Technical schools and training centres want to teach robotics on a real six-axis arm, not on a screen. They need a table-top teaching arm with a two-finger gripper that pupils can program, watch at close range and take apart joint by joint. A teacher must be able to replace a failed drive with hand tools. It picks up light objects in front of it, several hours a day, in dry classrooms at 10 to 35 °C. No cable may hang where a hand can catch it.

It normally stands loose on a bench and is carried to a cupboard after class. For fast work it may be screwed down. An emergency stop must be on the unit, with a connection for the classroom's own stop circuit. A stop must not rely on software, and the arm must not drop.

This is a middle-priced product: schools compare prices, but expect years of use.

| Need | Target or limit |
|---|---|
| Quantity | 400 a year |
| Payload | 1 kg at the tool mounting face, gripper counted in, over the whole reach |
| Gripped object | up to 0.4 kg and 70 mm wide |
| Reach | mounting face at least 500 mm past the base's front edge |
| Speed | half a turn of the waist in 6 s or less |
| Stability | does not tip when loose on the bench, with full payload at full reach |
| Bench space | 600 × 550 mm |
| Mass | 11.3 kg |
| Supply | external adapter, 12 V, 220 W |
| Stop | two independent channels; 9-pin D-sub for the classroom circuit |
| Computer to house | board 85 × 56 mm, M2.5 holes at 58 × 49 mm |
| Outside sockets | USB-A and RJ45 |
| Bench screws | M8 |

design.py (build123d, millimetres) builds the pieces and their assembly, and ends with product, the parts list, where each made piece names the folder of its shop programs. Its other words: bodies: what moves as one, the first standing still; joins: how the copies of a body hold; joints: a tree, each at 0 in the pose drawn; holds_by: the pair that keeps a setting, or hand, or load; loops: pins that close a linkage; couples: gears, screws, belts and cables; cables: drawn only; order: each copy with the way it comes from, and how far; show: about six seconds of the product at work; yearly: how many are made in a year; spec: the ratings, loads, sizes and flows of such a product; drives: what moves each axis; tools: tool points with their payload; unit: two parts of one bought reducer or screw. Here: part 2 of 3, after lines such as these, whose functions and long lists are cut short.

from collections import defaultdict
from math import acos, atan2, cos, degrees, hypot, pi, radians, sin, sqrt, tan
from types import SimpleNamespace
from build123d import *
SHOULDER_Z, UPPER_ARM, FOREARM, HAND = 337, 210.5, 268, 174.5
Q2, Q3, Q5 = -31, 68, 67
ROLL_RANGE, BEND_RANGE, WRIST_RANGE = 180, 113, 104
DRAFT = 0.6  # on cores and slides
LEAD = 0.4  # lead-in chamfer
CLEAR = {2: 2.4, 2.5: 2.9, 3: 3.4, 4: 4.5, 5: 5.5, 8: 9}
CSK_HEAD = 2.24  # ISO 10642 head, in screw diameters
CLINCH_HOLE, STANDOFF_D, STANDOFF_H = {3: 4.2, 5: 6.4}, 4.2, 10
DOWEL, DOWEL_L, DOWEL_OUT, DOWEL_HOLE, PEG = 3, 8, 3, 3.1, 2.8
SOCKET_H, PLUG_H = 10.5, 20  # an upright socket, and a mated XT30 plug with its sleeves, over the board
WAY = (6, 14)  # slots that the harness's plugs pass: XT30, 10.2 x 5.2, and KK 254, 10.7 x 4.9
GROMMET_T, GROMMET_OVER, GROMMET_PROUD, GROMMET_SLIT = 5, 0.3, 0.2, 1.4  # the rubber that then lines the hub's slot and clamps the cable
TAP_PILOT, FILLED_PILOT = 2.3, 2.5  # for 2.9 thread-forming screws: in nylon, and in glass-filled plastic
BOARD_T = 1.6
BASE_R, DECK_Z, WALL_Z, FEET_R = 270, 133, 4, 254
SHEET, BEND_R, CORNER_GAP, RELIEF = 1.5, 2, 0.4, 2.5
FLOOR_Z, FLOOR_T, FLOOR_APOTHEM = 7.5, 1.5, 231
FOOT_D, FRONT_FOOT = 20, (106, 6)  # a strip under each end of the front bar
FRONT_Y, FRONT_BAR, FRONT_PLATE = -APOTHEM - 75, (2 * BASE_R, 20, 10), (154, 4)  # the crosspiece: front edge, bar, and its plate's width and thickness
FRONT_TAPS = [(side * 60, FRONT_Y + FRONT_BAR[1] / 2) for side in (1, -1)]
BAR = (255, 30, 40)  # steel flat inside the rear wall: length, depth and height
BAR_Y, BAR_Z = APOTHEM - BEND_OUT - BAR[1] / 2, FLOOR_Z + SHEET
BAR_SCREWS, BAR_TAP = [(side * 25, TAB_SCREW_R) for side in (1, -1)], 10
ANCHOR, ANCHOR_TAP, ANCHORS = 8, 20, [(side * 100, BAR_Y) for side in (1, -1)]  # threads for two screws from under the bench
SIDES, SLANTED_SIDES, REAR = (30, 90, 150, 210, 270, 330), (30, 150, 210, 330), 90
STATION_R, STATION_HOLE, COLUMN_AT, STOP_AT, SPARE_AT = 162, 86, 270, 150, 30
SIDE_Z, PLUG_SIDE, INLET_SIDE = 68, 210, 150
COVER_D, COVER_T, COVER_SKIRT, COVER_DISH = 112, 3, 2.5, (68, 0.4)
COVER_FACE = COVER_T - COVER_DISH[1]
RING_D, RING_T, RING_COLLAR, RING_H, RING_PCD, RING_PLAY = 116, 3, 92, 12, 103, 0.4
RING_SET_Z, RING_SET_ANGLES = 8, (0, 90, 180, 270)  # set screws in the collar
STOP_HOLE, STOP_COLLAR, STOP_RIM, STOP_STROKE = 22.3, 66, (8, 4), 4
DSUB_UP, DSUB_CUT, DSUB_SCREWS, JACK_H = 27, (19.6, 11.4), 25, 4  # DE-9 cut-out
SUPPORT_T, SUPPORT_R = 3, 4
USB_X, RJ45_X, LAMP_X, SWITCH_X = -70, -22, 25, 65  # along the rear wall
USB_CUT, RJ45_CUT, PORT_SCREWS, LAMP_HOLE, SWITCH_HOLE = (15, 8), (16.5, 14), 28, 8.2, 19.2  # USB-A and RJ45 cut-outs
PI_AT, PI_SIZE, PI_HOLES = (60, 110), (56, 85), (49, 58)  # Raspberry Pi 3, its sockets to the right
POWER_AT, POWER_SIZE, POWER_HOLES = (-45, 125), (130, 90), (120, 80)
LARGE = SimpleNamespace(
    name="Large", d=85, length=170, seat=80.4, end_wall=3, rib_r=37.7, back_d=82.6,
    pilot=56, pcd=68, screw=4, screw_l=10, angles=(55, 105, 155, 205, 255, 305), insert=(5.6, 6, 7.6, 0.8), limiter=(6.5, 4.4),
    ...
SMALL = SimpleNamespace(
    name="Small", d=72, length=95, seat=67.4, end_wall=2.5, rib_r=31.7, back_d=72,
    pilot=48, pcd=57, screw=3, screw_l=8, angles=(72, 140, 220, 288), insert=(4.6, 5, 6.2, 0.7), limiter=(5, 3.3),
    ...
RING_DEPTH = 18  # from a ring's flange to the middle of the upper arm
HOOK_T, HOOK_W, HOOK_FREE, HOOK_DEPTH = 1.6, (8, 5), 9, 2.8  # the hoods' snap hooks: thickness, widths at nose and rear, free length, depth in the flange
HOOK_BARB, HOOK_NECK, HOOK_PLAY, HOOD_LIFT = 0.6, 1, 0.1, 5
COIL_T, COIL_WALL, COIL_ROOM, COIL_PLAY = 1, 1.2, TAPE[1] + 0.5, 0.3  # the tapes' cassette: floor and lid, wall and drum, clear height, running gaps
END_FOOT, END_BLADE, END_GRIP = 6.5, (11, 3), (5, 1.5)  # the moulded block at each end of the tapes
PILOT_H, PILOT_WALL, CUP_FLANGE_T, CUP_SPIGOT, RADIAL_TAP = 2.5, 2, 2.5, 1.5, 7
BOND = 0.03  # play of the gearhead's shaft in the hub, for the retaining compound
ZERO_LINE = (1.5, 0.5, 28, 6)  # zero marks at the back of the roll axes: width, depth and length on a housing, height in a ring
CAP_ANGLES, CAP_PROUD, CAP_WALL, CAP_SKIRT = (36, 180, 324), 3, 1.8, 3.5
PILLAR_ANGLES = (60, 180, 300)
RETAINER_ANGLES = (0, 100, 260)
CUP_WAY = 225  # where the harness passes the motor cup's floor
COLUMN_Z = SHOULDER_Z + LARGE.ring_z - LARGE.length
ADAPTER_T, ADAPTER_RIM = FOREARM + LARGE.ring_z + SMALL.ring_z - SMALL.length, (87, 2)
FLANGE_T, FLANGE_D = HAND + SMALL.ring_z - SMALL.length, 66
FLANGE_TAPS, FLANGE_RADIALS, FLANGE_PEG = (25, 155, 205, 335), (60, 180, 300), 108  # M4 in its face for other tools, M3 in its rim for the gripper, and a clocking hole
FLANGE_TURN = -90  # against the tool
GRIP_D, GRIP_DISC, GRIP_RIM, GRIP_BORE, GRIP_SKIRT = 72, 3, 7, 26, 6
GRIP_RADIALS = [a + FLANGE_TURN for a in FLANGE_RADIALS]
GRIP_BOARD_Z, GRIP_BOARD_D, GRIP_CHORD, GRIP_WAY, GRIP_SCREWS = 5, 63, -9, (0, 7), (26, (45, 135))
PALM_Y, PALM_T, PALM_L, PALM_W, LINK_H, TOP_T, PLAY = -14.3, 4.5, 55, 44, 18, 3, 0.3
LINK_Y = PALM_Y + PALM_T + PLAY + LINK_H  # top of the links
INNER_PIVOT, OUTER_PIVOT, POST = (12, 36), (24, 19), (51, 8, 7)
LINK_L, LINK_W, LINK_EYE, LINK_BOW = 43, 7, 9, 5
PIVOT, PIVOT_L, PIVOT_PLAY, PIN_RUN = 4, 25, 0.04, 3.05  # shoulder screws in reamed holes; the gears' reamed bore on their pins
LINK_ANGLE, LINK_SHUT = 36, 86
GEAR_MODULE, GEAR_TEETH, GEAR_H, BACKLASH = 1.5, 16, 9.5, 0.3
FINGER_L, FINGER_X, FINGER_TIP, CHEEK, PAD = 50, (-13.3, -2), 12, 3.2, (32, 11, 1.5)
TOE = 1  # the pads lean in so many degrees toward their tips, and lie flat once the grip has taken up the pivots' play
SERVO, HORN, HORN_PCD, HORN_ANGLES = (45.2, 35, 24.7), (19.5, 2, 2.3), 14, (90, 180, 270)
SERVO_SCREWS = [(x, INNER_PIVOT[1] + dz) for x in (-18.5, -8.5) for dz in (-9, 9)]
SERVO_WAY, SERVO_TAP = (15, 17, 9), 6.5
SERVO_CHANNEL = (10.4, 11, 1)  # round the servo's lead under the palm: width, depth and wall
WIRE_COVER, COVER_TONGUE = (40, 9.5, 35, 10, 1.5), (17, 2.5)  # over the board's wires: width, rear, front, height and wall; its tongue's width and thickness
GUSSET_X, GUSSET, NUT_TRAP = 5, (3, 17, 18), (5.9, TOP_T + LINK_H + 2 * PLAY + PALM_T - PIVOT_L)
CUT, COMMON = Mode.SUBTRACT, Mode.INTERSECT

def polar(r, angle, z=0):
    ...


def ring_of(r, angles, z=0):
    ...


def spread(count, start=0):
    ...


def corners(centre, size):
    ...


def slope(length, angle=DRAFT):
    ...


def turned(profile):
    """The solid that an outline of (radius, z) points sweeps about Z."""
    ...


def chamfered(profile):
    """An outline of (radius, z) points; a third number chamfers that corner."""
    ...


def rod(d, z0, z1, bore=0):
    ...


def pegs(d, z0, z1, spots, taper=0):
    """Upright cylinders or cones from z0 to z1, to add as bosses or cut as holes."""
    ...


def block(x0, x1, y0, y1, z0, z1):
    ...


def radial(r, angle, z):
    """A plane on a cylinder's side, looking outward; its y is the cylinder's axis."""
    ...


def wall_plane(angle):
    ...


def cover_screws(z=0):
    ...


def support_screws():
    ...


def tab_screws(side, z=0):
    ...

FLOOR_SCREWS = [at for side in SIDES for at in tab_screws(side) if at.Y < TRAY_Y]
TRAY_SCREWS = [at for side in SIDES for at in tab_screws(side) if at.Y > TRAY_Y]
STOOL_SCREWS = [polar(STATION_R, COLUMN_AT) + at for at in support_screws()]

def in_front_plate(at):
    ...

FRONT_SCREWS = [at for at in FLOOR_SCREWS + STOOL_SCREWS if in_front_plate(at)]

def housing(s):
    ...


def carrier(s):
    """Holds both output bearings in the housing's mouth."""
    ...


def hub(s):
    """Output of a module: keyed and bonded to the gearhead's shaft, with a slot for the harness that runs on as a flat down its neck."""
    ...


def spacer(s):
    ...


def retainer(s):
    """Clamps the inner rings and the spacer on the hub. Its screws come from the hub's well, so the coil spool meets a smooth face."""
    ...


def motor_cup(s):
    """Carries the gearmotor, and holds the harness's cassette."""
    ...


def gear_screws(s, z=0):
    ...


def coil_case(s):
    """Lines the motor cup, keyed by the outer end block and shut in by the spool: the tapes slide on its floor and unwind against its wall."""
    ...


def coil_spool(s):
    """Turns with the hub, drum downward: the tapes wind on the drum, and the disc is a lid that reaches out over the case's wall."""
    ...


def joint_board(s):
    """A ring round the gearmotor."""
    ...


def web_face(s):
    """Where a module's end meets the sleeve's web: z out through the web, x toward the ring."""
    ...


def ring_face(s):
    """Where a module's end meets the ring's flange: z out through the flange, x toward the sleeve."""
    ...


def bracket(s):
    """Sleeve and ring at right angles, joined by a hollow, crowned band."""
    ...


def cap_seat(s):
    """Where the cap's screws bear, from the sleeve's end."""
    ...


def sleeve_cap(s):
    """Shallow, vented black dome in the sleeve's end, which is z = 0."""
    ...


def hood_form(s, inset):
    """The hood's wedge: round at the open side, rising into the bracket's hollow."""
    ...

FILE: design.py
def hood_notch(s):
    """The cable's way out of the hood; the small hood's also passes the last motor's tail."""
    with BuildPart() as p:
        with BuildSketch(Plane.YZ.offset(s.hood[2] - 5)):
            Trapezoid(s.hood_way, 13, 85, align=(Align.CENTER, Align.MIN))
        extrude(amount=6)
    return p.part


def hook(width, braced):
    """A blade that hangs from the hood's roof, with a barb toward +x: 30 degrees to go in, 45 to come out. A tall one is braced to the wall above its free length."""
    knee = -HOOK_NECK - HOOK_BARB
    with BuildPart() as p:
        with BuildSketch():
            Rectangle(HOOK_T, width, align=(Align.MAX, Align.CENTER))
        extrude(amount=45, taper=-DRAFT)
        with BuildSketch(Plane.XZ):
            Polygon((-HOOK_T, 0), (-HOOK_T, -HOOK_DEPTH), (-slope(HOOK_DEPTH + knee - 0.1, 30), -HOOK_DEPTH), (0, knee - 0.1), (0, knee), (-HOOK_BARB, -HOOK_NECK), (-HOOK_BARB, 0), align=None)
        extrude(amount=width / 2, both=True)
        if braced:
            with BuildSketch(Plane.XY.offset(HOOK_FREE)):
                Rectangle(10, 1.1, align=(Align.MIN, Align.CENTER))
            extrude(amount=35, taper=-DRAFT)
    return p.part


def ring_hood(s):
    """Black hood over the ring's screws and the cable; it stands on z = 0, and three hooks snap into the flange."""
    with BuildPart() as hooks:
        add([Pos(x, y) * Rot(0, 0, turn) * hook(width, braced=x > 0) for x, y, turn, width in s.hooks])
        add(hood_form(s, CAP_WALL / 2) + block(-s.r, s.end, -s.r, s.r, -HOOK_DEPTH, 0), mode=COMMON)
    with BuildPart() as p:
        add(hood_form(s, 0))
        add(hood_form(s, CAP_WALL), mode=CUT)
        add(hooks.part)
        add(hood_notch(s), mode=CUT)
    return p.part


def make_large_housing():
    return housing(LARGE)


def make_small_housing():
    return housing(SMALL)


def make_large_carrier():
    return carrier(LARGE)


def make_small_carrier():
    return carrier(SMALL)


def make_large_hub():
    return hub(LARGE)


def make_small_hub():
    return hub(SMALL)


def make_large_spacer():
    return spacer(LARGE)


def make_small_spacer():
    return spacer(SMALL)


def make_large_retainer():
    return retainer(LARGE)


def make_small_retainer():
    return retainer(SMALL)


def make_large_motor_cup():
    return motor_cup(LARGE)


def make_small_motor_cup():
    return motor_cup(SMALL)


def make_large_coil_case():
    return coil_case(LARGE)


def make_small_coil_case():
    return coil_case(SMALL)


def make_large_coil_spool():
    return coil_spool(LARGE)


def make_small_coil_spool():
    return coil_spool(SMALL)


def make_large_joint_board():
    return joint_board(LARGE)


def make_small_joint_board():
    return joint_board(SMALL)


def make_large_bracket():
    return bracket(LARGE)


def make_small_bracket():
    return bracket(SMALL)


def make_large_sleeve_cap():
    return sleeve_cap(LARGE)


def make_small_sleeve_cap():
    return sleeve_cap(SMALL)


def make_large_ring_hood():
    return ring_hood(LARGE)


def make_small_ring_hood():
    return ring_hood(SMALL)


# ======================================================================== Gripper
def level(y):
    """A plane across the gripper at height y; its sketches are drawn in (x, z), and it looks down."""
    return Plane((0, y, 0), x_dir=(1, 0, 0), z_dir=(0, -1, 0))


def both_sides(x, z):
    return [(x, z), (-x, z)]


def gripper_plate(rear):
    """Outline of the palm and of the top plate, in (x, z)."""
    x, z = OUTER_PIVOT
    with BuildSketch() as sk:
        Polygon((x + 5, rear), (x + 5, z + 12), (PALM_W / 2, PALM_L), (-PALM_W / 2, PALM_L), (-x - 5, z + 12), (-x - 5, rear), align=None)
        fillet(sk.vertices().filter_by(lambda v: v.Y > GRIP_RIM), 4)
    return sk.sketch


def make_gripper_body():
    """Dish for the round board, with the palm standing out of it and a skirt that goes over the tool flange."""
    skirt, screws, palm = FLANGE_D / 2 + 0.15, ring_of(*GRIP_SCREWS), level(PALM_Y + PALM_T)
    with BuildPart() as p:
        add(turned(chamfered([(GRIP_BORE / 2, 0), (skirt, 0), (skirt, -GRIP_SKIRT, LEAD), (GRIP_D / 2, -GRIP_SKIRT), (GRIP_D / 2, GRIP_RIM, 0.6), (GRIP_BOARD_D / 2 + 0.6, GRIP_RIM),
                              (GRIP_BOARD_D / 2 + 0.6, GRIP_DISC), (GRIP_BORE / 2, GRIP_DISC)])))
        add([radial(GRIP_D / 2, a, -FLANGE_T / 2) * rod(3.2, -4, 0.5) for a in GRIP_RADIALS], mode=CUT)
        add(block(-ZERO_LINE[0] / 2, ZERO_LINE[0] / 2, GRIP_D / 2 - ZERO_LINE[1], GRIP_D, 1, GRIP_RIM), mode=CUT)  # zero mark of axis 6
        add(pegs(7, GRIP_DISC, GRIP_BOARD_Z, screws))
        add(pegs(PEG, -DOWEL_OUT, 0, [polar(SMALL.pcd / 2, FLANGE_PEG + FLANGE_TURN)]))  # clocking peg
        add(pegs(4, GRIP_DISC, GRIP_BOARD_Z, both_sides(22, -4)))  # rests under the board's sockets
        extrude(palm * gripper_plate(GRIP_DISC), amount=PALM_T)
        thick, deep, long = GUSSET
        with BuildSketch(Plane.YZ.offset(GUSSET_X), Plane.YZ.offset(-GUSSET_X)):  # two gussets under the palm
            Polygon((PALM_Y - deep, GRIP_DISC), (PALM_Y, GRIP_DISC), (PALM_Y, GRIP_DISC + long), align=None)
        extrude(amount=thick / 2, both=True)
        wide, low, wall = SERVO_CHANNEL  # hides the servo's lead; open at both ends, so that its plug passes
        x, back, front = SERVO_WAY[0], SERVO_WAY[1] - SERVO_WAY[2] / 2, INNER_PIVOT[1] - SERVO[2] / 2 - PLAY
        add(block(x - wide / 2, x + wide / 2, PALM_Y - low, PALM_Y, back, front))
        add(block(x - wide / 2 + wall, x + wide / 2 - wall, PALM_Y - low + wall, PALM_Y, back - 1, front + 1), mode=CUT)
        with BuildSketch(palm):
            with Locations((0, POST[0])):
                RectangleRounded(*POST[1:], 2)
        extrude(amount=-LINK_H - 2 * PLAY)
        add(pegs(TAP_PILOT, 0, GRIP_BOARD_Z, screws), mode=CUT)
        add(palm * pegs(TAP_PILOT, -LINK_H - 2 * PLAY, -8, [(0, POST[0])]), mode=CUT)
        add(palm * pegs(PIVOT, 0, PALM_T, both_sides(*OUTER_PIVOT)), mode=CUT)
        add([palm * Pos(*at) * hexagon(NUT_TRAP[0], PALM_T - NUT_TRAP[1], PALM_T) for at in both_sides(*OUTER_PIVOT)], mode=CUT)
        add(palm * pegs(DOWEL, 0, PALM_T - HORN[1], [(-INNER_PIVOT[0], INNER_PIVOT[1])]), mode=CUT)
        add(palm * pegs(HORN[0] + 0.8, 0, PALM_T, [INNER_PIVOT]), mode=CUT)
        add(palm * pegs(SERVO_WAY[2], 0, PALM_T, [SERVO_WAY[:2]]), mode=CUT)
        add(palm * pegs(CLEAR[2.5], 0, PALM_T, SERVO_SCREWS), mode=CUT)
        add(palm * pegs(5.3, 0, 2, SERVO_SCREWS), mode=CUT)
    return p.part


def make_gripper_top():
    """Bridge over the links' pivots, open toward the board; z = 0 is its top."""
    x, z = OUTER_PIVOT
    with BuildPart() as p:
        with BuildSketch():
            add(gripper_plate(z - 5))
            with Locations((0, z - 4)):
                RectangleRounded(2 * x - 10, 2 * (INNER_PIVOT[1] - z), 10, mode=CUT)
        extrude(amount=TOP_T)
        add(pegs(5.5, -1.2, 0, both_sides(*INNER_PIVOT)))  # closed seats keep the pivot pins in
        add(pegs(PIVOT, 0, TOP_T, both_sides(x, z)), mode=CUT)
        add(pegs(3.2, 0, TOP_T, [(0, POST[0])]), mode=CUT)
        add(pegs(DOWEL, 0, TOP_T, both_sides(*INNER_PIVOT)), mode=CUT)
    return p.part


def make_gripper_cover():
    """Shuts in the wires over the board. z = 0 lies on the gripper's top; two keys drop into its window, and the post's screw holds the tongue."""
    (wide, rear, front, high, wall), (tongue, thick) = WIRE_COVER, COVER_TONGUE
    x, key = wide / 2, OUTER_PIVOT[0] - 5 - PLAY
    with BuildPart() as p:
        add(block(-x, x, rear, front, -high, 0))
        chamfer(p.faces().sort_by(Axis.Z)[0].edges(), 1)
        add(block(wall - x, x - wall, rear - 1, front - wall, wall - high, 1), mode=CUT)
        add(block(-tongue / 2, tongue / 2, front - wall, POST[0] + 4, -thick, 0))
        add([block(*sorted((side * (key - 1.5), side * key)), 15, 22, -4, 1.8) for side in (1, -1)])
        add(pegs(6.5, -1.7, 0, both_sides(*INNER_PIVOT)), mode=CUT)  # clears the pivot pins' seats
        add(pegs(3.2, -thick, 0, [(0, POST[0])]), mode=CUT)
        add(pegs(6.2, -thick, -wall, [(0, POST[0])]), mode=CUT)
    return p.part


def gear_outline(phase):
    """Involute teeth of 20 degrees, the first at that angle."""
    pitch = GEAR_MODULE * GEAR_TEETH / 2
    base, tip, root = pitch * cos(radians(20)), pitch + GEAR_MODULE, pitch - 1.25 * GEAR_MODULE

    def half(r):
        roll = acos(min(base / r, 1))
        return degrees((pi * GEAR_MODULE - BACKLASH) / (4 * pitch) + tan(radians(20)) - radians(20) - tan(roll) + roll)

    with BuildSketch() as sk:
        with BuildLine():
            for a in spread(GEAR_TEETH, phase):
                for side in (-1, 1):
                    Line(polar(root, a + side * half(base)), polar(base, a + side * half(base)))
                    ThreePointArc(*[polar(r, a + side * half(r)) for r in (base, pitch + 0.2, tip)])
                Line(polar(tip, a - half(tip)), polar(tip, a + half(tip)))
                Line(polar(root, a + half(base)), polar(root, a + 360 / GEAR_TEETH - half(base)))
        make_face()
    return sk.sketch


def inner_link(phase):
    """Straight link with a gear at its root; z = 0 is its top."""
    with BuildPart() as p:
        with BuildSketch():
            with Locations((0, 0), (LINK_L, 0)):
                Circle(LINK_EYE / 2)
            Rectangle(LINK_L, LINK_W, align=(Align.MIN, Align.CENTER))
        extrude(amount=LINK_H)
        extrude(Plane.XY.offset(LINK_H - GEAR_H) * gear_outline(phase), amount=GEAR_H, dir=(0, 0, 1))
        add([pegs(PIN_RUN, 0, LINK_H, [(0, 0)]), pegs(PIVOT, 0, LINK_H, [(LINK_L, 0)])], mode=CUT)
    return p.part


def make_drive_link():
    horn = LINK_H + PLAY + PALM_T - HORN[1]
    with BuildPart() as p:
        add(inner_link(0))
        add(rod(HORN[0] - 0.5, LINK_H, horn, PIN_RUN))
        add(pegs(CLEAR[2], LINK_H - GEAR_H, horn, ring_of(HORN_PCD / 2, HORN_ANGLES)), mode=CUT)
    return p.part


def make_idle_link():
    return inner_link(180 / GEAR_TEETH)


def make_outer_link():
    """Bowed, to pass the gear when the fingers shut."""
    with BuildPart() as p:
        with BuildSketch():
            with BuildLine(mode=Mode.PRIVATE) as bow:
                ThreePointArc((0, 0), (LINK_L / 2, -LINK_BOW), (LINK_L, 0))
            SlotArc(bow.edges()[0], LINK_W)
            with Locations((0, 0), (LINK_L, 0)):
                Circle(LINK_EYE / 2)
        extrude(amount=LINK_H)
        add(pegs(PIVOT, 0, LINK_H, [(0, 0), (LINK_L, 0)]), mode=CUT)
    return p.part


KNUCKLE = (OUTER_PIVOT[0] - INNER_PIVOT[0], OUTER_PIVOT[1] - INNER_PIVOT[1])
FINGER_H = LINK_H + 2 * PLAY + 2 * CHEEK


def make_finger():
    """Forked knuckle and tapering blade; the inner link's pivot is the Z axis."""
    inner, outer, root, half = *FINGER_X, LINK_EYE / 2 + 1, FINGER_H / 2
    with BuildPart() as p:
        with BuildSketch() as plan:
            with Locations((KNUCKLE[0] / 2, KNUCKLE[1] / 2)):
                SlotCenterToCenter(hypot(*KNUCKLE), LINK_EYE + 0.5, rotation=degrees(atan2(KNUCKLE[1], KNUCKLE[0])))
            Polygon((inner + slope(FINGER_L - root, TOE), root), (-2, -3), (3.8, 2.5), (outer, 16), (outer, FINGER_L), (inner, FINGER_L), align=None)
            fillet(plan.vertices().group_by(Axis.Y)[-1].sort_by(Axis.X)[-1], 4)
        extrude(amount=half, both=True)
        with BuildSketch(Plane.YZ):
            Polygon((-30, -half), (12, -half), (FINGER_L, -FINGER_TIP / 2), (FINGER_L, FINGER_TIP / 2), (12, half), (-30, half), align=None)
        extrude(amount=30, both=True, mode=COMMON)
        add(block(-30, 30, -30, root, CHEEK - half, half - CHEEK), mode=CUT)
        add(pegs(PIVOT, -half, half, [(0, 0), KNUCKLE]), mode=CUT)
    return p.part


def make_finger_pad():
    with BuildPart() as p:
        with BuildSketch():
            RectangleRounded(*PAD[:2], 2)
        extrude(amount=PAD[2])
    return p.part


def make_gripper_board():
    with BuildPart() as p:
        with BuildSketch():
            Circle(GRIP_BOARD_D / 2)
            split(bisect_by=Plane.XZ.offset(-GRIP_CHORD), keep=Keep.BOTTOM)
            with Locations(*ring_of(*GRIP_SCREWS)):
                Circle(1.6, mode=CUT)
            with Locations(GRIP_WAY):
                SlotOverall(WAY[1], WAY[0], mode=CUT)
        extrude(amount=BOARD_T)
    return p.part


# ======================================================================== Bought parts
def hexagon(flats, z0, z1):
    with BuildPart() as p:
        with BuildSketch(Plane.XY.offset(z0)):
            RegularPolygon(flats / 2, 6, major_radius=False)
        extrude(amount=z1 - z0)
    return p.part


def screw(kind, d, length):
    """A standard screw; z = 0 is the face that bears (the top of a countersunk head)."""
    tip = [(0, -length), (0.38 * d, -length), (d / 2, 0.12 * d - length)]
    if kind == "ISO10642":
        outline, top = [*tip, (d / 2, -0.62 * d), (CSK_HEAD * d / 2, 0), (0, 0)], 0
    elif kind == "ISO4762":
        r, top = {2: 1.9, 2.5: 2.25, 3: 2.75, 4: 3.5}[d], d
        outline = [*tip, (d / 2, 0), (r, 0), (r, 0.9 * d), (r - 0.1 * d, d), (0, d)]
    elif kind == "ISO7380":
        r, top = 0.95 * d if d != 2.5 else 2.35, 0.55 * d
        outline = [*tip, (d / 2, 0), (r, 0), (r, 0.15 * top), (0.9 * r, 0.4 * top), (0.68 * r, 0.78 * top), (0.42 * r, top), (0, top)]
    else:
        r, top = 2.75, 2.4
        outline = [(0, -length), (0.3, -length), (d / 2, 0.8 * d - length), (d / 2, 0), (r, 0), (r, 1.3), (1.8, top), (0, top)]
    with BuildPart() as p:
        add(turned(outline))
        add(hexagon(0.62 * d, top - 0.35 * d, top), mode=CUT)
    return p.part


def nut(flats, d, high):
    with BuildPart() as p:
        add(hexagon(flats, 0, high))
        add(rod(d, 0, high), mode=CUT)
    return p.part


def lock_nut():
    with BuildPart() as p:
        add(nut(5.5, 3, 2.4))
        add(turned([(1.5, 2.4), (2.6, 2.4), (2.2, 4), (1.5, 4)]))
    return p.part


def dowel(length):
    return turned(chamfered([(0, 0), (DOWEL / 2, 0, 0.3), (DOWEL / 2, length, 0.3), (0, length)]))


def grooved_pin():
    """ISO 8745: the grooves raise ridges on the half that is driven in."""
    r, ridge, half = DOWEL / 2, DOWEL / 2 + 0.04, DOWEL_L / 2
    return turned(chamfered([(0, 0), (ridge, 0, 0.3), (ridge, half), (r, half + 0.5), (r, DOWEL_L, 0.3), (0, DOWEL_L)]))


def insert(s):
    """Knurled insert whose head lies flush in the housing's back."""
    body, long, head, head_t = s.insert
    return turned([(s.screw / 2, 0), (head / 2, 0), (head / 2, head_t), (body / 2, head_t), (body / 2, long), (s.screw / 2, long)])


def limiter(s):
    """Knurled sleeve in a bracket's screw hole, up to 0.05 shorter than its seat is thick: the head nips the plastic and then stops on the sleeve."""
    return rod(s.limiter[0], 0, s.flange, s.limiter[1])


def shoulder_screw():
    """z = 0 is the underside of its head."""
    r, tip = (PIVOT - PIVOT_PLAY) / 2, -PIVOT_L - 5
    with BuildPart() as p:
        add(turned(chamfered([(0, tip), (1.5, tip, 0.3), (1.5, -PIVOT_L), (r, -PIVOT_L), (r, 0), (3, 0), (3, 2, 0.4), (0, 2)])))
        add(hexagon(2, 0.6, 2), mode=CUT)
    return p.part


def set_screw():
    with BuildPart() as p:
        add(turned([(0, -4), (1.5, -4), (2, -3.5), (2, 0), (0, 0)]))
        add(hexagon(2, -1.5, 0), mode=CUT)
    return p.part


def foot(high, hole=0):
    return turned([(hole / 2, -high), (0.42 * FOOT_D, -high), (FOOT_D / 2, 0), (hole / 2, 0)])


def front_foot():
    long, wide = FRONT_FOOT
    return block(-long / 2, long / 2, -wide / 2, wide / 2, FLOOR_T - FLOOR_Z, 0)


def clinch_nut(d):
    shank, (outside, high) = CLINCH_HOLE[d] / 2, {3: (6.3, 1.5), 5: (8.7, 2)}[d]
    return turned([(d / 2, -0.9), (shank, -0.9), (shank, 0), (outside / 2, 0), (outside / 2, high), (d / 2, high)])


def bearing_ring(s, outer):
    bore, outside, wide = s.bearing
    race = s.shoulder + 0.4
    return turned(chamfered([(race / 2 + 0.03, 0), (outside / 2, 0, 0.3), (outside / 2, wide, 0.3), (race / 2 + 0.03, wide)]) if outer else
                  chamfered([(bore / 2, 0, 0.3), (race / 2, 0), (race / 2, wide), (bore / 2, wide, 0.3)]))


MOTOR_SHAFT, SUN = 3, 6


def gearhead(s):
    """Ring-gear case of the planetary gearhead."""
    back, front, r, shaft = s.gear_face - s.gear_l, s.gear_face - s.gear_front, s.gear_d / 2, s.shaft / 2 + 0.03
    with BuildPart() as p:
        add(turned([(r - s.gear_wall, back), (r, back), (r, s.gear_face), (s.gear_pilot / 2 - 0.02, s.gear_face), (s.gear_pilot / 2 - 0.02, s.gear_face + 2), (shaft, s.gear_face + 2),
                    (shaft, front), (r - s.gear_wall, front)]))
        add(pegs(s.gear_screw[0], s.gear_face - s.gear_tap, s.gear_face, gear_screws(s)), mode=CUT)
    return p.part


def gear_output(s):
    """Four stages of three planets on a carrier, and the keyed output shaft; without teeth."""
    back, r, drum = s.gear_face - s.gear_l + 0.1, s.gear_d / 2 - s.gear_wall - 0.05, s.gear_face - s.gear_front - 0.1
    stage, shaft, sun = (drum - back) / 4, (s.shaft - BOND) / 2, SUN / 2 + 0.05
    with BuildPart() as p:
        for z in (back + k * stage for k in range(4)):
            add(pegs(r - sun - 1, z, z + stage, ring_of((r + sun + 0.5) / 2, spread(3))))
            add(rod(2 * r, z + 0.8 * stage, z + stage))
        add(turned(chamfered([(0, drum), (shaft, drum), (shaft, s.shaft_end, LEAD), (0, s.shaft_end)])))
        add(shaft_key(s), mode=CUT)
    return p.part


def shaft_key(s):
    wide, long, deep = s.key
    with BuildPart() as p:
        with BuildSketch(Plane.YZ.offset(s.shaft / 2 - deep)):
            with Locations((0, s.shaft_end - 1 - long / 2)):
                SlotOverall(long, wide, rotation=90)
        extrude(amount=wide)
    return p.part


def motor_can(s):
    """Stator of the brushed motor: can, magnets and end shields."""
    z0, z1, r, bore = s.motor_back, s.motor_back + s.motor_l, s.motor_d / 2, MOTOR_SHAFT / 2 + 0.03
    return turned([(bore, z0), (r, z0), (r, z1 - 2), (s.gear_d / 2, z1 - 2), (s.gear_d / 2, z1), (bore, z1), (bore, z1 - 3), (0.72 * r, z1 - 3), (0.72 * r, z0 + 3), (bore, z0 + 3)])


def motor_rotor(s):
    """Armature and commutator on their shaft, with the sun gear."""
    z0, z1, r, shaft = s.motor_back, s.motor_back + s.motor_l, 0.72 * s.motor_d / 2 - 0.4, MOTOR_SHAFT / 2
    tail = s.tail - s.encoder[1] + 1.2
    return turned([(0, tail), (shaft, tail), (shaft, z0 + 3.1), (3.5, z0 + 3.1), (3.5, z0 + 9), (r, z0 + 9), (r, z1 - 5), (3, z1 - 5), (3, z1 - 3.1), (shaft, z1 - 3.1),
                   (shaft, z1 + 0.5), (SUN / 2, z1 + 0.5), (SUN / 2, z1 + 5.5), (0, z1 + 5.5)])


def brake_body(s):
    """Coil body, armature and end plate of the spring-applied brake."""
    r, z0, z1 = s.brake[0] / 2, s.tail, s.motor_back
    return turned([(2, z0), (r, z0), (r, z1), (2, z1), (2, z0 + 4.1), (r - 2, z0 + 4.1), (r - 2, z0 + 1.9), (2, z0 + 1.9)])


def encoder_case(s):
    r, z0, z1 = s.encoder[0] / 2, s.tail - s.encoder[1], s.tail
    return turned([(0, z0), (r, z0), (r, z1), (r - 1.5, z1), (r - 1.5, z0 + 1), (0, z0 + 1)])


def encoder_magnet(s):
    return rod(12, s.tail - s.encoder[1] + 1.4, s.tail - 0.4, MOTOR_SHAFT)


def pillar(d, long, stud):
    """Male-female hexagon spacer with its stud on top."""
    with BuildPart() as p:
        add(hexagon(d + 2.5, 0, long))
        add(rod(d, long, long + stud))
        add(rod(d, 0, 7), mode=CUT)
    return p.part


def servo_case():
    """Smart servo under the palm; z = 0 is its top, and it hangs toward +z."""
    well = HORN[0] / 2 + 0.1
    with BuildPart() as p:
        with BuildSketch():
            with Locations((0, INNER_PIVOT[1])):
                RectangleRounded(SERVO[0], SERVO[2], 4)
        extrude(amount=SERVO[1])
        chamfer(p.faces().sort_by(Axis.Z)[-1].edges(), 1)
        add(Pos(*INNER_PIVOT) * turned([(0, 0), (well, 0), (well, HORN[2] + 0.1), (4.05, HORN[2] + 0.1), (4.05, 4), (6, 4), (6, 6.2), (0, 6.2)]), mode=CUT)
        add(pegs(2.5, 0, SERVO_TAP, SERVO_SCREWS), mode=CUT)
    return p.part


def servo_horn():
    with BuildPart() as p:
        add(turned([(0, -HORN[1]), (HORN[0] / 2, -HORN[1]), (HORN[0] / 2, HORN[2]), (4, HORN[2]), (4, 4.1), (5.9, 4.1), (5.9, 6.1), (0, 6.1)]))
        add(pegs(2, -HORN[1], HORN[2], ring_of(HORN_PCD / 2, spread(4))), mode=CUT)
    return p.part


def computer():
    """Raspberry Pi with its sockets; the origin is the middle of its four holes."""
    x, y0 = PI_SIZE[0] / 2, -PI_HOLES[1] / 2 - 3.5
    y1 = y0 + PI_SIZE[1]
    with BuildPart() as p:
        add(block(-x, x, y0, y1, 0, BOARD_T))
        add([block(-25.5, -12.5, y1 - 15, y1 + 2, BOARD_T, 17), block(-7.5, 5.5, y1 - 15, y1 + 2, BOARD_T, 17), block(10, 26, y1 - 19, y1 + 2, BOARD_T, 15)])
        add([block(-27, -22, -25, 25, BOARD_T, 10), block(-10, 4, -12, 2, BOARD_T, 3), block(17, 28, -8, 7, BOARD_T, 8)])
        add(pegs(2.75, 0, BOARD_T, corners((0, 0), PI_HOLES)), mode=CUT)
    return p.part


def data_socket(cut, mouth):
    """Panel socket behind the wall; z = 0 is the wall's inner face."""
    with BuildPart() as p:
        with BuildSketch():
            SlotOverall(PORT_SCREWS + 9, 10)
        extrude(amount=-7)
        add(block(-cut[0] / 2 - 2, cut[0] / 2 + 2, -cut[1] / 2 - 2, cut[1] / 2 + 2, -26, 0))
        add(block(-mouth[0] / 2, mouth[0] / 2, -mouth[1] / 2, mouth[1] / 2, -12, 0), mode=CUT)
        add(pegs(3, -7, 0, both_sides(PORT_SCREWS / 2, 0)), mode=CUT)
    return p.part


def panel_part(d, head, high, deep):
    """Round switch, lamp or socket with a threaded barrel; z = 0 is the panel's face."""
    return turned([(0, -deep), (d / 2 - 1, -deep), (d / 2 - 1, -10), (d / 2, -10), (d / 2, 0), (head / 2, 0), (head / 2, 1), (d / 2, 2), (d / 2, high), (0, high)])


def inlet_plug():
    return turned([(9.5, 3), (11.5, 3), (11.5, 12), (9.5, 13), (9.5, 28), (5, 34), (0, 34), (0, 9), (9.5, 9)])


def stop_collar():
    """Yellow dish with a raised rim."""
    r, (wide, high) = STOP_COLLAR / 2, STOP_RIM
    return turned(chamfered([(11.1, 0), (r, 0), (r, high, 1), (r - wide, high), (r - wide - 2, 2), (11.1, 2)]))


def stop_body():
    return turned([(0, -44), (10, -44), (10, -16), (11, -16), (11, 0), (12.2, 0), (12.2, 0.8), (8.5, 1.4), (8.5, 14), (4.05, 14), (4.05, 8), (6, 8), (6, 6 - STOP_STROKE), (0, 6 - STOP_STROKE)])


def stop_knob():
    low = 14 + STOP_STROKE
    return turned([(0, 6), (5.9, 6), (5.9, 8), (4, 8), (4, low), (11, low), (12, low + 1), (12, low + 5.5), (10.5, low + 7.2), (8, low + 8), (5, low + 7), (0, low + 7)])


def dsub_socket():
    """DE-9 socket; z = 0 is the back of the panel."""
    with BuildPart() as p:
        with BuildSketch():
            RectangleRounded(31, 12.5, 1)
        extrude(amount=-3.5)
        with BuildSketch(Plane.XY.offset(-9)):
            RectangleRounded(16.3, 7.9, 2.5)
        extrude(amount=15.5)
        add(pegs(3, -3.5, 0, both_sides(DSUB_SCREWS / 2, 0)), mode=CUT)
    return p.part


def jack_post():
    with BuildPart() as p:
        add(hexagon(4.75, 0, JACK_H))
        add(rod(3, -6, 0))
        add(rod(3, 0.5, JACK_H), mode=CUT)
    return p.part


def dsub_plug():
    """Hooded DE-9 plug that closes the stop loop; z = 0 bears on the jack posts."""
    with BuildPart() as p:
        with BuildSketch(Plane.XZ):
            Polygon((-16.5, 0), (16.5, 0), (16.5, 20), (8, 22), (6, 36), (-6, 36), (-8, 22), (-16.5, 20), align=None)
        extrude(amount=7.5, both=True)
        chamfer(p.edges().filter_by(lambda e: abs(e.center().Y) > 7 and e.center().Z > 1), 1)
        add(rod(8, 36, 40))
        add(pegs(6, 19, 40, both_sides(DSUB_SCREWS / 2, 0)), mode=CUT)
        add(pegs(3.2, 0, 19, both_sides(DSUB_SCREWS / 2, 0)), mode=CUT)
        with BuildSketch():
            RectangleRounded(18, 9.6, 3)
        extrude(amount=-4)
        with BuildSketch():
            RectangleRounded(16.5, 8.1, 2.6)
        extrude(amount=-4, mode=CUT)
    return p.part


def thumb_screw():
    return turned([(0, -3), (1.5, -3), (1.5, 19), (2.2, 19), (2.2, 38), (3, 39), (3, 48), (0, 48)])


# ======================================================================== Where everything goes
# Screws in metal threads of the arm are set with medium threadlocker; the gripper's pivot nuts are self-locking and seat on their screws' shoulders.
PLACES, BODIES, JOINS = defaultdict(list), defaultdict(list), []
UP, DOWN = (0, 0, 1), (0, 0, -1)
FLIP = Rot(180, 0, 0)


def put(piece, body, place):
    """Books one copy of a piece on a body, and gives its name."""
    PLACES[piece].append(place)
    name = f"{piece}-{len(PLACES[piece])}"
    BODIES[body].append(name)
    return name


def put_all(piece, body, frame, spots, turn=Location()):
    return [put(piece, body, frame * Pos(*at) * turn) for at in spots]


def point(frame, at=(0, 0, 0)):
    return [round(v, 3) for v in (frame * Pos(*at)).position]


def way(frame, along):
    return [round(v, 5) for v in (frame * Pos(*along)).position - frame.position]


def step(names, frame=None, along=UP, travel=30):
    """One step of the order: these copies come in along that axis of the frame."""
    names = [names] if isinstance(names, str) else list(names)
    return {"put": names} if frame is None else {"put": names, "from": way(frame, along), "travel": travel}


def group(name, steps):
    return {"group": name, "steps": steps}


def join(names, to, kind):
    JOINS.extend([name, to, kind] for name in ([names] if isinstance(names, str) else names))


def fastener(kind, d, length):
    words = {"ISO7380": "Button screw", "ISO4762": "Cap screw", "ISO10642": "Countersunk screw", "TAPPING": "Forming screw"}
    name = f"{words[kind]} {'' if kind == 'TAPPING' else 'M'}{d}x{length}"
    SCREWS[name] = (kind, d, length)
    return name


SCREWS = {}
SHORT_FORMING, FORMING = (fastener("TAPPING", 2.9, length) for length in (6.5, 9.5))

# ---- Frames of the chain
WORLD = Location()
SHOULDER = Pos(polar(STATION_R, COLUMN_AT, SHOULDER_Z))
UPPER = SHOULDER * Rot(Q2, 0, 0)
ELBOW = UPPER * Pos(0, 0, UPPER_ARM)
FORE = ELBOW * Rot(Q3, 0, 0)
WRIST = FORE * Pos(0, 0, FOREARM)
LAST = WRIST * Rot(Q5, 0, 0)
TOOL = LAST * Pos(0, 0, HAND)
LEFT = Rot(0, 0, 180)


def bracket_at(s, body, frame):
    """Books a bracket, and the steps that set its screw sleeves."""
    b = SimpleNamespace(s=s, body=body, frame=frame, web=frame * Location(web_face(s)), ring=frame * Location(ring_face(s)))
    name = put(f"{s.name} bracket", body, frame)
    steps = [step(name)]
    for face, side in ((b.ring, DOWN), (b.web, UP)):
        sleeves = put_all(f"Limiter M{s.screw}", body, face, ring_of(s.pcd / 2, s.angles))
        join(sleeves, name, "press")
        steps.append(step(sleeves, face, side, 30))
    b.copy, b.steps, b.name = name, group(f"{name} with sleeves", steps), f"@{name} with sleeves"
    return b


BRACKETS = [bracket_at(LARGE, "shoulder", SHOULDER * LEFT), bracket_at(LARGE, "upper arm", UPPER * FLIP), bracket_at(LARGE, "upper arm", ELBOW * LEFT),
            bracket_at(LARGE, "forearm", FORE * FLIP), bracket_at(SMALL, "wrist", WRIST * LEFT), bracket_at(SMALL, "hand", LAST * FLIP)]


def grommet_at(body, frame, r, angle, z, to):
    name = put("Cable grommet", body, frame * Pos(polar(r, angle, z)) * Rot(0, 0, angle + 90))
    join(name, to, "press")
    return name


def cassette_at(m, cup):
    """Books a module's cassette. Gives the step that builds its spool, and those that lay it in the open cup."""
    s, case_place, spool_place = m.s, m.frame * Pos(0, 0, m.s.floor + COIL_T) * Rot(0, 0, CUP_WAY), m.hub_frame * Pos(0, 0, m.s.lid) * LEFT * FLIP
    m.outer_end, m.inner_end = case_place * Pos(s.cup_way_r, 0) * Rot(0, 0, 90), spool_place * Pos(s.way_r, 0) * Rot(0, 0, -90)
    case, spool = put(f"{s.name} coil case", m.on, case_place), put(f"{s.name} coil spool", m.moves, spool_place)
    outer, inner = put("Tape end", m.on, m.outer_end), put("Tape end", m.moves, m.inner_end)
    join(cup, outer, "press")
    join([m.hub, spool], inner, "press")
    return group(f"{m.joint} spool", [step(spool), step(inner, m.frame, DOWN, 20)]), [step(name, m.frame, UP, 40) for name in (case, outer, f"@{m.joint} spool")]

def module_at(joint, s, on, moves, frame, hub_face, limits):
    """Books a drive module: its housing at the frame, its hub's face at hub_face. Gives its names and its steps."""
    hub_frame, rotor_body, big = hub_face * Pos(0, 0, -s.length), f"{joint} rotor", s.name
    m = SimpleNamespace(joint=joint, s=s, on=on, moves=moves, frame=frame, hub_frame=hub_frame, limits=limits, rotor_body=rotor_body)
    wide = s.bearing[2]
    holder, m.hub, cup = put(f"{big} carrier", on, frame), put(f"{big} hub", moves, hub_frame), put(f"{big} motor cup", on, frame)
    bearings = [[put(f"{big} bearing outer ring", on, frame * Pos(0, 0, z)), put(f"{big} bearing inner ring", moves, hub_frame * Pos(0, 0, z))] for z in (s.front - wide, s.rear)]
    pin = put("Grooved pin", moves, hub_face * Pos(s.pcd / 2, 0, DOWEL_OUT - DOWEL_L))
    for outer, inner in bearings:
        join(outer, holder, "press")
        join(inner, m.hub, "press")
    join(pin, m.hub, "press")
    output = group(f"{joint} output", [
        step(holder), step(bearings[0], frame, UP, 15),
        step(m.hub, frame, UP, 45),
        step(put(f"{big} spacer", moves, hub_frame * Pos(0, 0, s.rear + wide)), frame, DOWN), step(bearings[1], frame, DOWN),
        step(put(f"{big} retainer", moves, hub_frame * Pos(0, 0, s.rear - s.retainer_t)), frame, DOWN),
        step(put_all(fastener("ISO4762", s.small_screw, s.retainer_screw), moves, hub_frame, ring_of(s.retainer_r, RETAINER_ANGLES, s.well_z)), frame, UP, 40),
        step(pin, frame, UP, 12)])
    m.stator, m.rotor, m.output = put(f"{big} motor stator", on, frame), put(f"{big} motor rotor", rotor_body, frame), put(f"{big} gearhead output", moves, hub_frame)
    unit = [put(f"{big} gearhead", on, frame), m.stator, m.rotor, m.output, put(f"{big} encoder", on, frame), put(f"{big} encoder magnet", rotor_body, frame)]
    if s.brake:
        unit += [put("Brake", on, frame), put("Brake disc", rotor_body, frame)]
    # Retaining compound cures round shaft and key where they come to lie: no lash, and no pull on the gearhead's bearing.
    # It is a medium grade: a puller on the hub's bolt circle, bearing on the shaft's end, parts them again
    join(m.output, m.hub, "glue")
    # The tapes are laid in the open case, in sight; the spool is wound to its notch and pinned. The tail goes through the hub plugs first, and the pin is drawn once the hub is home
    spool, cassette = cassette_at(m, cup)
    drive = group(f"{joint} drive", [
        step(unit), step(put(f"{big} key", moves, hub_frame), hub_frame, (1, 0, 0), 25),
        step(cup, frame, UP, 40),
        step(put_all(fastener("ISO10642", *s.gear_screw), on, frame, gear_screws(s, s.floor)), frame, UP, 40),
        *cassette, step(f"@{joint} output", frame, UP, 35),
        *[step(grommet_at(moves, hub_frame, s.way_r, 180, s.well_z + GROMMET_PROUD - k * GROMMET_T, m.hub), frame, UP, 35) for k in range(s.grommets, 0, -1)],
        step(put_all(fastener("ISO4762", s.small_screw, 8), on, frame, ring_of(s.cup_r, s.cup_angles, s.ledge - CUP_FLANGE_T), FLIP), frame, DOWN, 40),
        step(put_all(f"{big} pillar", on, frame, ring_of(s.pillar_r, PILLAR_ANGLES, s.board + BOARD_T)), frame, DOWN, s.length),
        step(put(f"{big} joint board", on, frame * Pos(0, 0, s.board)), frame, DOWN, 25),
        step(put_all(fastener("ISO7380", 3, 8), on, frame, ring_of(s.pillar_r, PILLAR_ANGLES, s.board), FLIP), frame, DOWN, 25)])
    case = put(f"{big} housing", on, frame)
    inserts = [*put_all(f"Insert M{s.screw}", on, frame, ring_of(s.pcd / 2, s.angles)), put("Grooved pin", on, frame * Pos(s.pcd / 2, 0, DOWEL_L - DOWEL_OUT) * FLIP)]
    join(inserts, case, "press")
    m.steps = [output, spool, drive, group(f"{joint} module", [
        step(case), step(inserts, frame, DOWN, 12), step(f"@{joint} drive", frame, UP, s.length + 5),
        *[step(put(fastener("ISO10642", 3, 8), on, frame * Location(radial(s.d / 2, a, s.radial_z))), frame, polar(1, a), 12) for a in s.ribs]])]
    m.name = f"@{joint} module"
    return m


COLUMN = Pos(polar(STATION_R, COLUMN_AT, COLUMN_Z))
ADAPTER = BRACKETS[3].ring * Pos(0, 0, -ADAPTER_T)
FLANGE = TOOL * Rot(0, 0, FLANGE_TURN) * Pos(0, 0, -FLANGE_T)
FULL = [-ROLL_RANGE, ROLL_RANGE]
MODULES = [
    module_at("waist", LARGE, "base", "shoulder", COLUMN, BRACKETS[0].ring, FULL),
    module_at("shoulder", LARGE, "shoulder", "upper arm", BRACKETS[0].web * FLIP, BRACKETS[1].web, [-BEND_RANGE - Q2, BEND_RANGE - Q2]),
    module_at("elbow", LARGE, "upper arm", "forearm", BRACKETS[2].web * FLIP, BRACKETS[3].web, [-BEND_RANGE - Q3, BEND_RANGE - Q3]),
    module_at("forearm roll", SMALL, "forearm", "wrist", ADAPTER * FLIP, BRACKETS[4].ring, FULL),
    module_at("wrist bend", SMALL, "wrist", "hand", BRACKETS[4].web * FLIP, BRACKETS[5].web, [-WRIST_RANGE - Q5, WRIST_RANGE - Q5]),
    module_at("tool roll", SMALL, "hand", "tool", BRACKETS[5].ring * FLIP, FLANGE, FULL)]


def face_screws(s, body, face, grip, travel=40):
    """The screws that hold a module's end, through a wall that thick."""
    return step(put_all(fastener("ISO7380", s.screw, s.screw_l), body, face, ring_of(s.pcd / 2, s.angles, grip)), face, UP, travel)


def bolt_ring(b):
    return face_screws(b.s, b.body, b.ring, b.s.flange, b.s.reach + b.s.r)


def bolt_sleeve(b):
    return face_screws(b.s, b.body, b.web, b.s.flange)


def close_ring(b):
    """The hood slides in over the harness, once that is laid and plugged, and is pressed down until its hooks snap in."""
    s = b.s
    hood = put(f"{s.name} ring hood", b.body, b.frame * Pos(0, 0, s.floor_z) * Rot(0, -DRAFT, 0))
    join(hood, b.copy, "snap")
    return [{"put": [hood], "path": [way(b.frame, (0, 0, HOOD_LIFT)), way(b.frame, (-s.r - s.end, 0, 0))]}]


def close_sleeve(b):
    """The cap over the web's screws and the harness."""
    s = b.s
    end = b.web * Pos(0, 0, s.end - s.web)
    return [step(put(f"{s.name} sleeve cap", b.body, end), end, UP, 30), step(put_all(FORMING, b.body, end, ring_of(s.cap_r, CAP_ANGLES, cap_seat(s))), end, UP, 40)]


# ---- Base
DECK = Pos(0, 0, DECK_Z)
STOP = DECK * Pos(polar(STATION_R, STOP_AT))
STOP_FACE = STOP * Pos(0, 0, COVER_FACE + 2)
REAR_WALL, PLUG_WALL, INLET_WALL = (Location(wall_plane(a)) for a in (REAR, PLUG_SIDE, INLET_SIDE))
DSUB = PLUG_WALL * Pos(0, DSUB_UP, 0)
PI, POWER = (Pos(*at, FLOOR_Z - FLOOR_T + STANDOFF_H) * Rot(0, 0, turn) for at, turn in ((PI_AT, -90), (POWER_AT, 0)))
M5 = fastener("ISO7380", 5, 10)
SUNK_M5 = fastener("ISO10642", 5, 12)


def panel_fitting(piece, nut_piece, face, grip):
    return [step(put(piece, "base", face), face, UP, 50), step(put(nut_piece, "base", face * Pos(0, 0, -grip) * FLIP), face, DOWN, 50)]


def base_steps():
    floor_face = Pos(0, 0, FLOOR_Z - FLOOR_T)
    floor, tray, shell = put("Floor plate", "base", floor_face), put("Service tray", "base", floor_face), put("Base shell", "base", WORLD)
    bar = put("Anchor bar", "base", Pos(0, BAR_Y, BAR_Z))
    stool = Pos(polar(STATION_R, COLUMN_AT, FLOOR_Z))
    support = put("Column support", "base", stool)
    stool_nuts = put_all("Clinch nut M5", "base", stool * Pos(0, 0, SUPPORT_T), support_screws())
    tab_nuts = {side: put_all("Clinch nut M5", "base", WORLD, tab_screws(side, FLOOR_Z + SHEET)) for side in SIDES if side != REAR}
    ring_place = DECK * Pos(polar(STATION_R, COLUMN_AT))
    deck_nuts = put_all("Clinch nut M5", "base", ring_place, ring_of(RING_PCD / 2, spread(4), -SHEET), FLIP)
    standoffs = [name for d, at, holes in ((2.5, PI, PI_HOLES), (3, POWER, POWER_HOLES)) for name in put_all(f"Standoff M{d}", "base", at * Pos(0, 0, -STANDOFF_H), corners((0, 0), holes))]
    feet = put_all("Foot", "base", floor_face, [*ring_of(FEET_R, (0, 180, 240, 300)), polar(STATION_R, COLUMN_AT)])  # the last takes the arm's weight
    plate_face = floor_face * Pos(0, 0, -FRONT_PLATE[1])
    front_plate, front_bar = put("Front plate", "base", plate_face), put("Front bar", "base", floor_face * Pos(0, FRONT_Y + FRONT_BAR[1] / 2))
    strips = put_all("Front foot", "base", floor_face, [(side * (FRONT_BAR[0] - FRONT_FOOT[0] - 12) / 2, FRONT_Y + FRONT_FOOT[1] / 2) for side in (1, -1)])
    join(strips, front_bar, "glue")
    pads = put_all("Anchor foot", "base", Pos(0, 0, BAR_Z), ANCHORS)
    join(stool_nuts, support, "press")
    join(standoffs, tray, "press")
    join([*sum(tab_nuts.values(), []), *deck_nuts], shell, "press")
    join(feet, floor, "glue")
    join(pads, bar, "glue")
    lids = [("Stop cover", STOP, STOP_AT), ("Round cover", DECK * Pos(polar(STATION_R, SPARE_AT)), SPARE_AT)]
    lids += [({PLUG_SIDE: "Socket cover", INLET_SIDE: "Inlet cover"}.get(a, "Round cover"), Location(wall_plane(a)), a) for a in SLANTED_SIDES]
    cover_nuts, covers = [], []
    for piece, place, side in lids:
        nuts = put_all("Clinch nut M3", "base", place, cover_screws(-SHEET), FLIP)
        join(nuts, shell, "press")
        cover_nuts.append({"put": nuts, "path": [way(place, (0, 0, -10)), way(WORLD, polar(-40, side)), [0, 0, -DECK_Z]]})
        covers += [step(put(piece, "base", place), place, UP, 15), step(put_all(fastener("ISO10642", 3, 8), "base", place, cover_screws(COVER_T)), place, UP, 15)]
    posts, port_screw = both_sides(DSUB_SCREWS / 2, 0), fastener("ISO7380", 3, 8)
    ports = []
    for piece, x in (("USB socket", USB_X), ("Network socket", RJ45_X)):
        ports += [step(put(piece, "base", REAR_WALL * Pos(x, 0, -SHEET)), REAR_WALL, DOWN), step(put_all(port_screw, "base", REAR_WALL * Pos(x, 0), both_sides(PORT_SCREWS / 2, 0)), REAR_WALL, UP, 12)]
    hood = DSUB * Pos(0, 0, COVER_FACE + JACK_H)
    return [
        group("column", [step(support), step(stool_nuts, WORLD, UP, 10), step(MODULES[0].name, WORLD, UP, 10), face_screws(LARGE, "base", COLUMN * FLIP, SUPPORT_T)]),
        group("shell", [
            step(shell), *[{"put": names, "path": [[0, 0, 5], way(WORLD, polar(-40, side)), [0, 0, -25]]} for side, names in tab_nuts.items()],
            {"put": deck_nuts, "path": [[0, 0, -10], [0, 30, 0], [0, 0, -DECK_Z]]}, *cover_nuts, *covers,
            step(put("Stop collar", "base", STOP * Pos(0, 0, COVER_FACE)), WORLD, UP, 10),
            step([put("Stop button", "base", STOP_FACE), put("Stop knob", "stop knob", STOP_FACE)], WORLD, UP, 50), step(put("Stop nut", "base", STOP * FLIP), WORLD, DOWN, 50),
            *panel_fitting("Inlet socket", "Inlet nut", INLET_WALL * Pos(0, 0, COVER_FACE), COVER_FACE),
            *panel_fitting("Power switch", "Switch nut", REAR_WALL * Pos(SWITCH_X, 0), SHEET), *panel_fitting("Power lamp", "Lamp nut", REAR_WALL * Pos(LAMP_X, 0), SHEET), *ports,
            {"put": [put("Loop socket", "base", DSUB)], "path": [way(DSUB, (0, 0, -45)), [0, 0, -DECK_Z]]},
            step(put_all("Jack post", "base", DSUB * Pos(0, 0, COVER_FACE), posts), DSUB, UP, 12),
            {"put": [bar], "path": [[0, 0, 3], [0, -BAR[1] - 60, 0], [0, 0, -BAR[2] - 20]]},
            step(put_all(M5, "base", Pos(0, 0, FLOOR_Z), BAR_SCREWS, FLIP), WORLD, DOWN, 15), step(pads, WORLD, DOWN, 12)]),
        group("tray", [
            step(tray), step(standoffs, WORLD, DOWN, 12), step([put("Computer", "base", PI), put("Power board", "base", POWER)], WORLD, UP, 20),
            step([*put_all(fastener("ISO7380", 2.5, 6), "base", PI * Pos(0, 0, BOARD_T), corners((0, 0), PI_HOLES)),
                  *put_all(port_screw, "base", POWER * Pos(0, 0, BOARD_T), corners((0, 0), POWER_HOLES))], WORLD, UP, 25)]),
        group("crosspiece", [
            step(front_plate), step(front_bar, WORLD, UP, 20), step(put_all(SUNK_M5, "base", plate_face, FRONT_TAPS, FLIP), WORLD, DOWN, 20), step(strips, WORLD, DOWN, 8)]),
        step(floor), step(feet, WORLD, DOWN, 8),
        step("@column", WORLD, UP, 20), step(put_all(M5, "base", floor_face, [at for at in STOOL_SCREWS if not in_front_plate(at)], FLIP), WORLD, DOWN, 12),
        step("@shell", WORLD, UP, 260), step(put_all(M5, "base", floor_face, [at for at in FLOOR_SCREWS if not in_front_plate(at)], FLIP), WORLD, DOWN, 12),
        # The crosspiece's screws go on through the floor, into the stool and the front wall's tab
        step("@crosspiece", WORLD, DOWN, 40), step(put_all(SUNK_M5, "base", plate_face, FRONT_SCREWS, FLIP), WORLD, DOWN, 20),
        # All leads hang out of the open floor: they are plugged in with the tray held below it, and their slack folds in as it is raised
        step("@tray", WORLD, DOWN, 50), step(put_all(M5, "base", floor_face, TRAY_SCREWS, FLIP), WORLD, DOWN, 15),
        step(put("Foot ring", "base", ring_place), WORLD, UP, 125), step(put_all(M5, "base", ring_place, ring_of(RING_PCD / 2, spread(4), RING_T)), WORLD, UP, 20),
        *[step(put("Set screw", "base", ring_place * Location(radial(LARGE.d / 2 + 4, a, RING_SET_Z))), WORLD, polar(1, a), 10) for a in RING_SET_ANGLES],
        step(put("Loop plug", "base", hood), DSUB, UP, 15), step(put_all("Thumb screw", "base", hood, posts), DSUB, UP, 45),
        step(put("Inlet plug", "base", INLET_WALL * Pos(0, 0, COVER_FACE)), INLET_WALL, UP, 15)]


# ---- Arm
def arm_steps():
    """Each link is bolted on, then its harness is laid in the open bracket and plugged into the next module, and only then covered."""
    b, m = BRACKETS, MODULES
    middle = b[2].ring * Pos(0, 0, -RING_DEPTH)
    coupling, adapter = put("Link coupling", "upper arm", middle), put("Forearm adapter", "forearm", ADAPTER)
    pins = [put("Grooved pin", x.body, x.ring * Pos(LARGE.pcd / 2, 0, DOWEL_OUT - DOWEL_L)) for x in b[1:4]]
    join(pins[:2], coupling, "press")
    join(pins[2], adapter, "press")
    return [
        *[x.steps for x in b],
        group("upper arm", [step(coupling), step(pins[0], b[1].ring, UP, 12), step(pins[1], b[2].ring, UP, 12),
                            step(b[1].name, b[1].ring, UP, 30), bolt_ring(b[1]), step(b[2].name, b[2].ring, UP, 30), bolt_ring(b[2])]),
        group("forearm", [step(m[3].name), step(adapter, ADAPTER, UP, 10), face_screws(SMALL, "forearm", ADAPTER, SMALL.flange), step(pins[2], ADAPTER, UP, 12),
                          step(b[3].name, b[3].ring, UP, 30), bolt_ring(b[3])]),
        group("hand", [step(m[5].name), step(b[5].name, b[5].ring, UP, 30), bolt_ring(b[5])]),
        step(b[0].name, b[0].ring, UP, 30), bolt_ring(b[0]), step(m[1].name, b[0].web, DOWN, 140), bolt_sleeve(b[0]), *close_ring(b[0]), *close_sleeve(b[0]),
        step("@upper arm", b[1].web, UP, 140), bolt_sleeve(b[1]), step(m[2].name, b[2].web, DOWN, 140), bolt_sleeve(b[2]),
        *close_sleeve(b[1]), *close_ring(b[1]), *close_ring(b[2]), *close_sleeve(b[2]),
        step("@forearm", b[3].web, UP, 140), bolt_sleeve(b[3]), *close_sleeve(b[3]), *close_ring(b[3]),
        step(b[4].name, b[4].ring, UP, 30), bolt_ring(b[4]), step(m[4].name, b[4].web, DOWN, 100), bolt_sleeve(b[4]), *close_ring(b[4]), *close_sleeve(b[4]),
        step("@hand", b[5].web, UP, 100), bolt_sleeve(b[5]), *close_sleeve(b[5]), *close_ring(b[5]),
        step(put("Tool flange", "tool", FLANGE), FLANGE, UP, 10), face_screws(SMALL, "tool", FLANGE, SMALL.flange)]


# ---- Gripper
LINKS = TOOL * Location(level(LINK_Y))  # x across, y along the tool, z down from the links' top
HANDS = {"right": 1, "left": -1}


def pivot(side, root, at_tip=False, z=0):
    reach = polar(LINK_L * at_tip, LINK_ANGLE)
    return (side * (root[0] + reach.X), root[1] + reach.Y, z)


def gripper_steps():
    palm_top, palm_low, top, finger_top = LINK_H + PLAY, LINK_H + PLAY + PALM_T, -PLAY - TOP_T, (LINK_H - FINGER_H) / 2
    bolt, body_name = "Pivot screw", put("Gripper body", "tool", TOOL)
    drive = LINKS * Pos(pivot(1, INNER_PIVOT)) * Rot(0, 0, LINK_ANGLE)
    bridge = put("Gripper top", "tool", LINKS * Pos(0, 0, top))
    pins = put_all("Pivot pin", "tool", LINKS, [pivot(side, INNER_PIVOT, z=top) for side in HANDS.values()])
    outer, fingers = [], []
    for hand, side in HANDS.items():
        mirror_turn = Rot(0, 90 - 90 * side, 0)
        outer.append(put("Outer link", f"{hand} outer link", LINKS * Pos(pivot(side, OUTER_PIVOT, z=LINK_H / 2)) * mirror_turn * Rot(0, 0, LINK_ANGLE) * Pos(0, 0, -LINK_H / 2)))
        place, body = LINKS * Pos(pivot(side, INNER_PIVOT, True, LINK_H / 2)) * mirror_turn, f"{hand} finger"
        pad_place = place * Pos(FINGER_X[0], FINGER_L) * Rot(0, 0, TOE) * Location(Plane((0, -PAD[0] / 2 - 0.5, 0), x_dir=(0, 1, 0), z_dir=(-1, 0, 0)))
        finger, pad = put("Finger", body, place), put("Finger pad", body, pad_place)
        join(pad, finger, "glue")
        fingers += [step(finger, LINKS, (0, 1, 0), 40), step(pad, pad_place, UP, 5),
                    step(put_all(bolt, body, LINKS, [pivot(side, root, True, finger_top) for root in (INNER_PIVOT, OUTER_PIVOT)], FLIP), LINKS, DOWN, 35),
                    step(put_all("Lock nut", body, LINKS, [pivot(side, root, True, finger_top + FINGER_H) for root in (INNER_PIVOT, OUTER_PIVOT)]), LINKS, UP, 10)]
    mounts = [TOOL * Location(radial(GRIP_D / 2, a, -FLANGE_T / 2)) for a in GRIP_RADIALS]
    bench = group("gripper", [
        step(body_name), step(put("Gripper board", "tool", TOOL * Pos(0, 0, GRIP_BOARD_Z)), TOOL, UP, 10),
        step(put_all(SHORT_FORMING, "tool", TOOL, ring_of(*GRIP_SCREWS, GRIP_BOARD_Z + BOARD_T)), TOOL, UP, 65),
        step([put("Gripper servo", "tool", LINKS * Pos(0, 0, palm_low)), put("Servo horn", "right inner link", drive * Pos(0, 0, palm_low))], LINKS, UP, 10),
        step(put_all(fastener("ISO7380", 2.5, 8), "tool", LINKS * Pos(0, 0, palm_top + 2), SERVO_SCREWS, FLIP), LINKS, DOWN),
        step(put("Drive link", "right inner link", drive), LINKS, DOWN),
        step(put_all(fastener("ISO4762", 2, 16), "right inner link", drive, ring_of(HORN_PCD / 2, HORN_ANGLES, LINK_H - GEAR_H), FLIP), LINKS, DOWN),
        step(put("Idle link", "left inner link", LINKS * Pos(pivot(-1, INNER_PIVOT)) * Rot(0, 0, 180 - LINK_ANGLE)), LINKS, DOWN), step(outer, LINKS, DOWN),
        step(pins, LINKS, DOWN), step(bridge, LINKS, DOWN, 10),
        step(put_all(bolt, "tool", LINKS, [pivot(side, OUTER_PIVOT, z=top) for side in HANDS.values()], FLIP), LINKS, DOWN, 35),
        step(put_all("Lock nut", "tool", LINKS, [pivot(side, OUTER_PIVOT, z=palm_low - NUT_TRAP[1]) for side in HANDS.values()]), LINKS, UP, 8), *fingers])
    # The gripper goes on as a unit: the last harness passes its board, and three screws in the skirt hold it
    # Once that is plugged in, the cover closes over it, under the post's screw
    cover = LINKS * Pos(0, 0, top)
    return [bench, step("@gripper", TOOL, UP, 15), *[step(put(fastener("ISO7380", 3, 10), "tool", at), at, UP, 15) for at in mounts],
            step(put("Gripper cover", "tool", cover), LINKS, DOWN, 30), step(put(FORMING, "tool", cover * Pos(0, POST[0], -WIRE_COVER[-1]) * FLIP), LINKS, DOWN, 15)]


ORDER = [*[s for m in MODULES for s in m.steps], *base_steps(), *arm_steps(), *gripper_steps()]


def via(body, frame, at, along):
    return [body, point(frame, at), way(frame, Vector(*along).normalized())]


def backward(points):
    return [[body, at, [-v for v in along]] for body, at, along in reversed(points)]


def tangent(angle, inward):
    return polar(1, angle + 90) - polar(inward, angle)


def to_weld(body, end, y):
    """A wire up through an end block's foot, and on to its tape."""
    return [via(body, end, at, UP) for at in ((-y, 0, -END_FOOT - 1), (-y, 0, -3), (-y, END_BLADE[1] / 2, COIL_ROOM / 2))]


def to_cassette(m, y):
    """The fixed tail: from the board's outlet along the gearmotor to its weld in the outer end block."""
    s, (r, start) = m.s, m.s.plugs["power out"]
    points = [via(m.on, m.frame, polar(r, start, s.board + BOARD_T + high) - polar(y, start + 90), UP) for high in (SOCKET_H, PLUG_H)]
    return points + to_weld(m.on, m.outer_end, y)
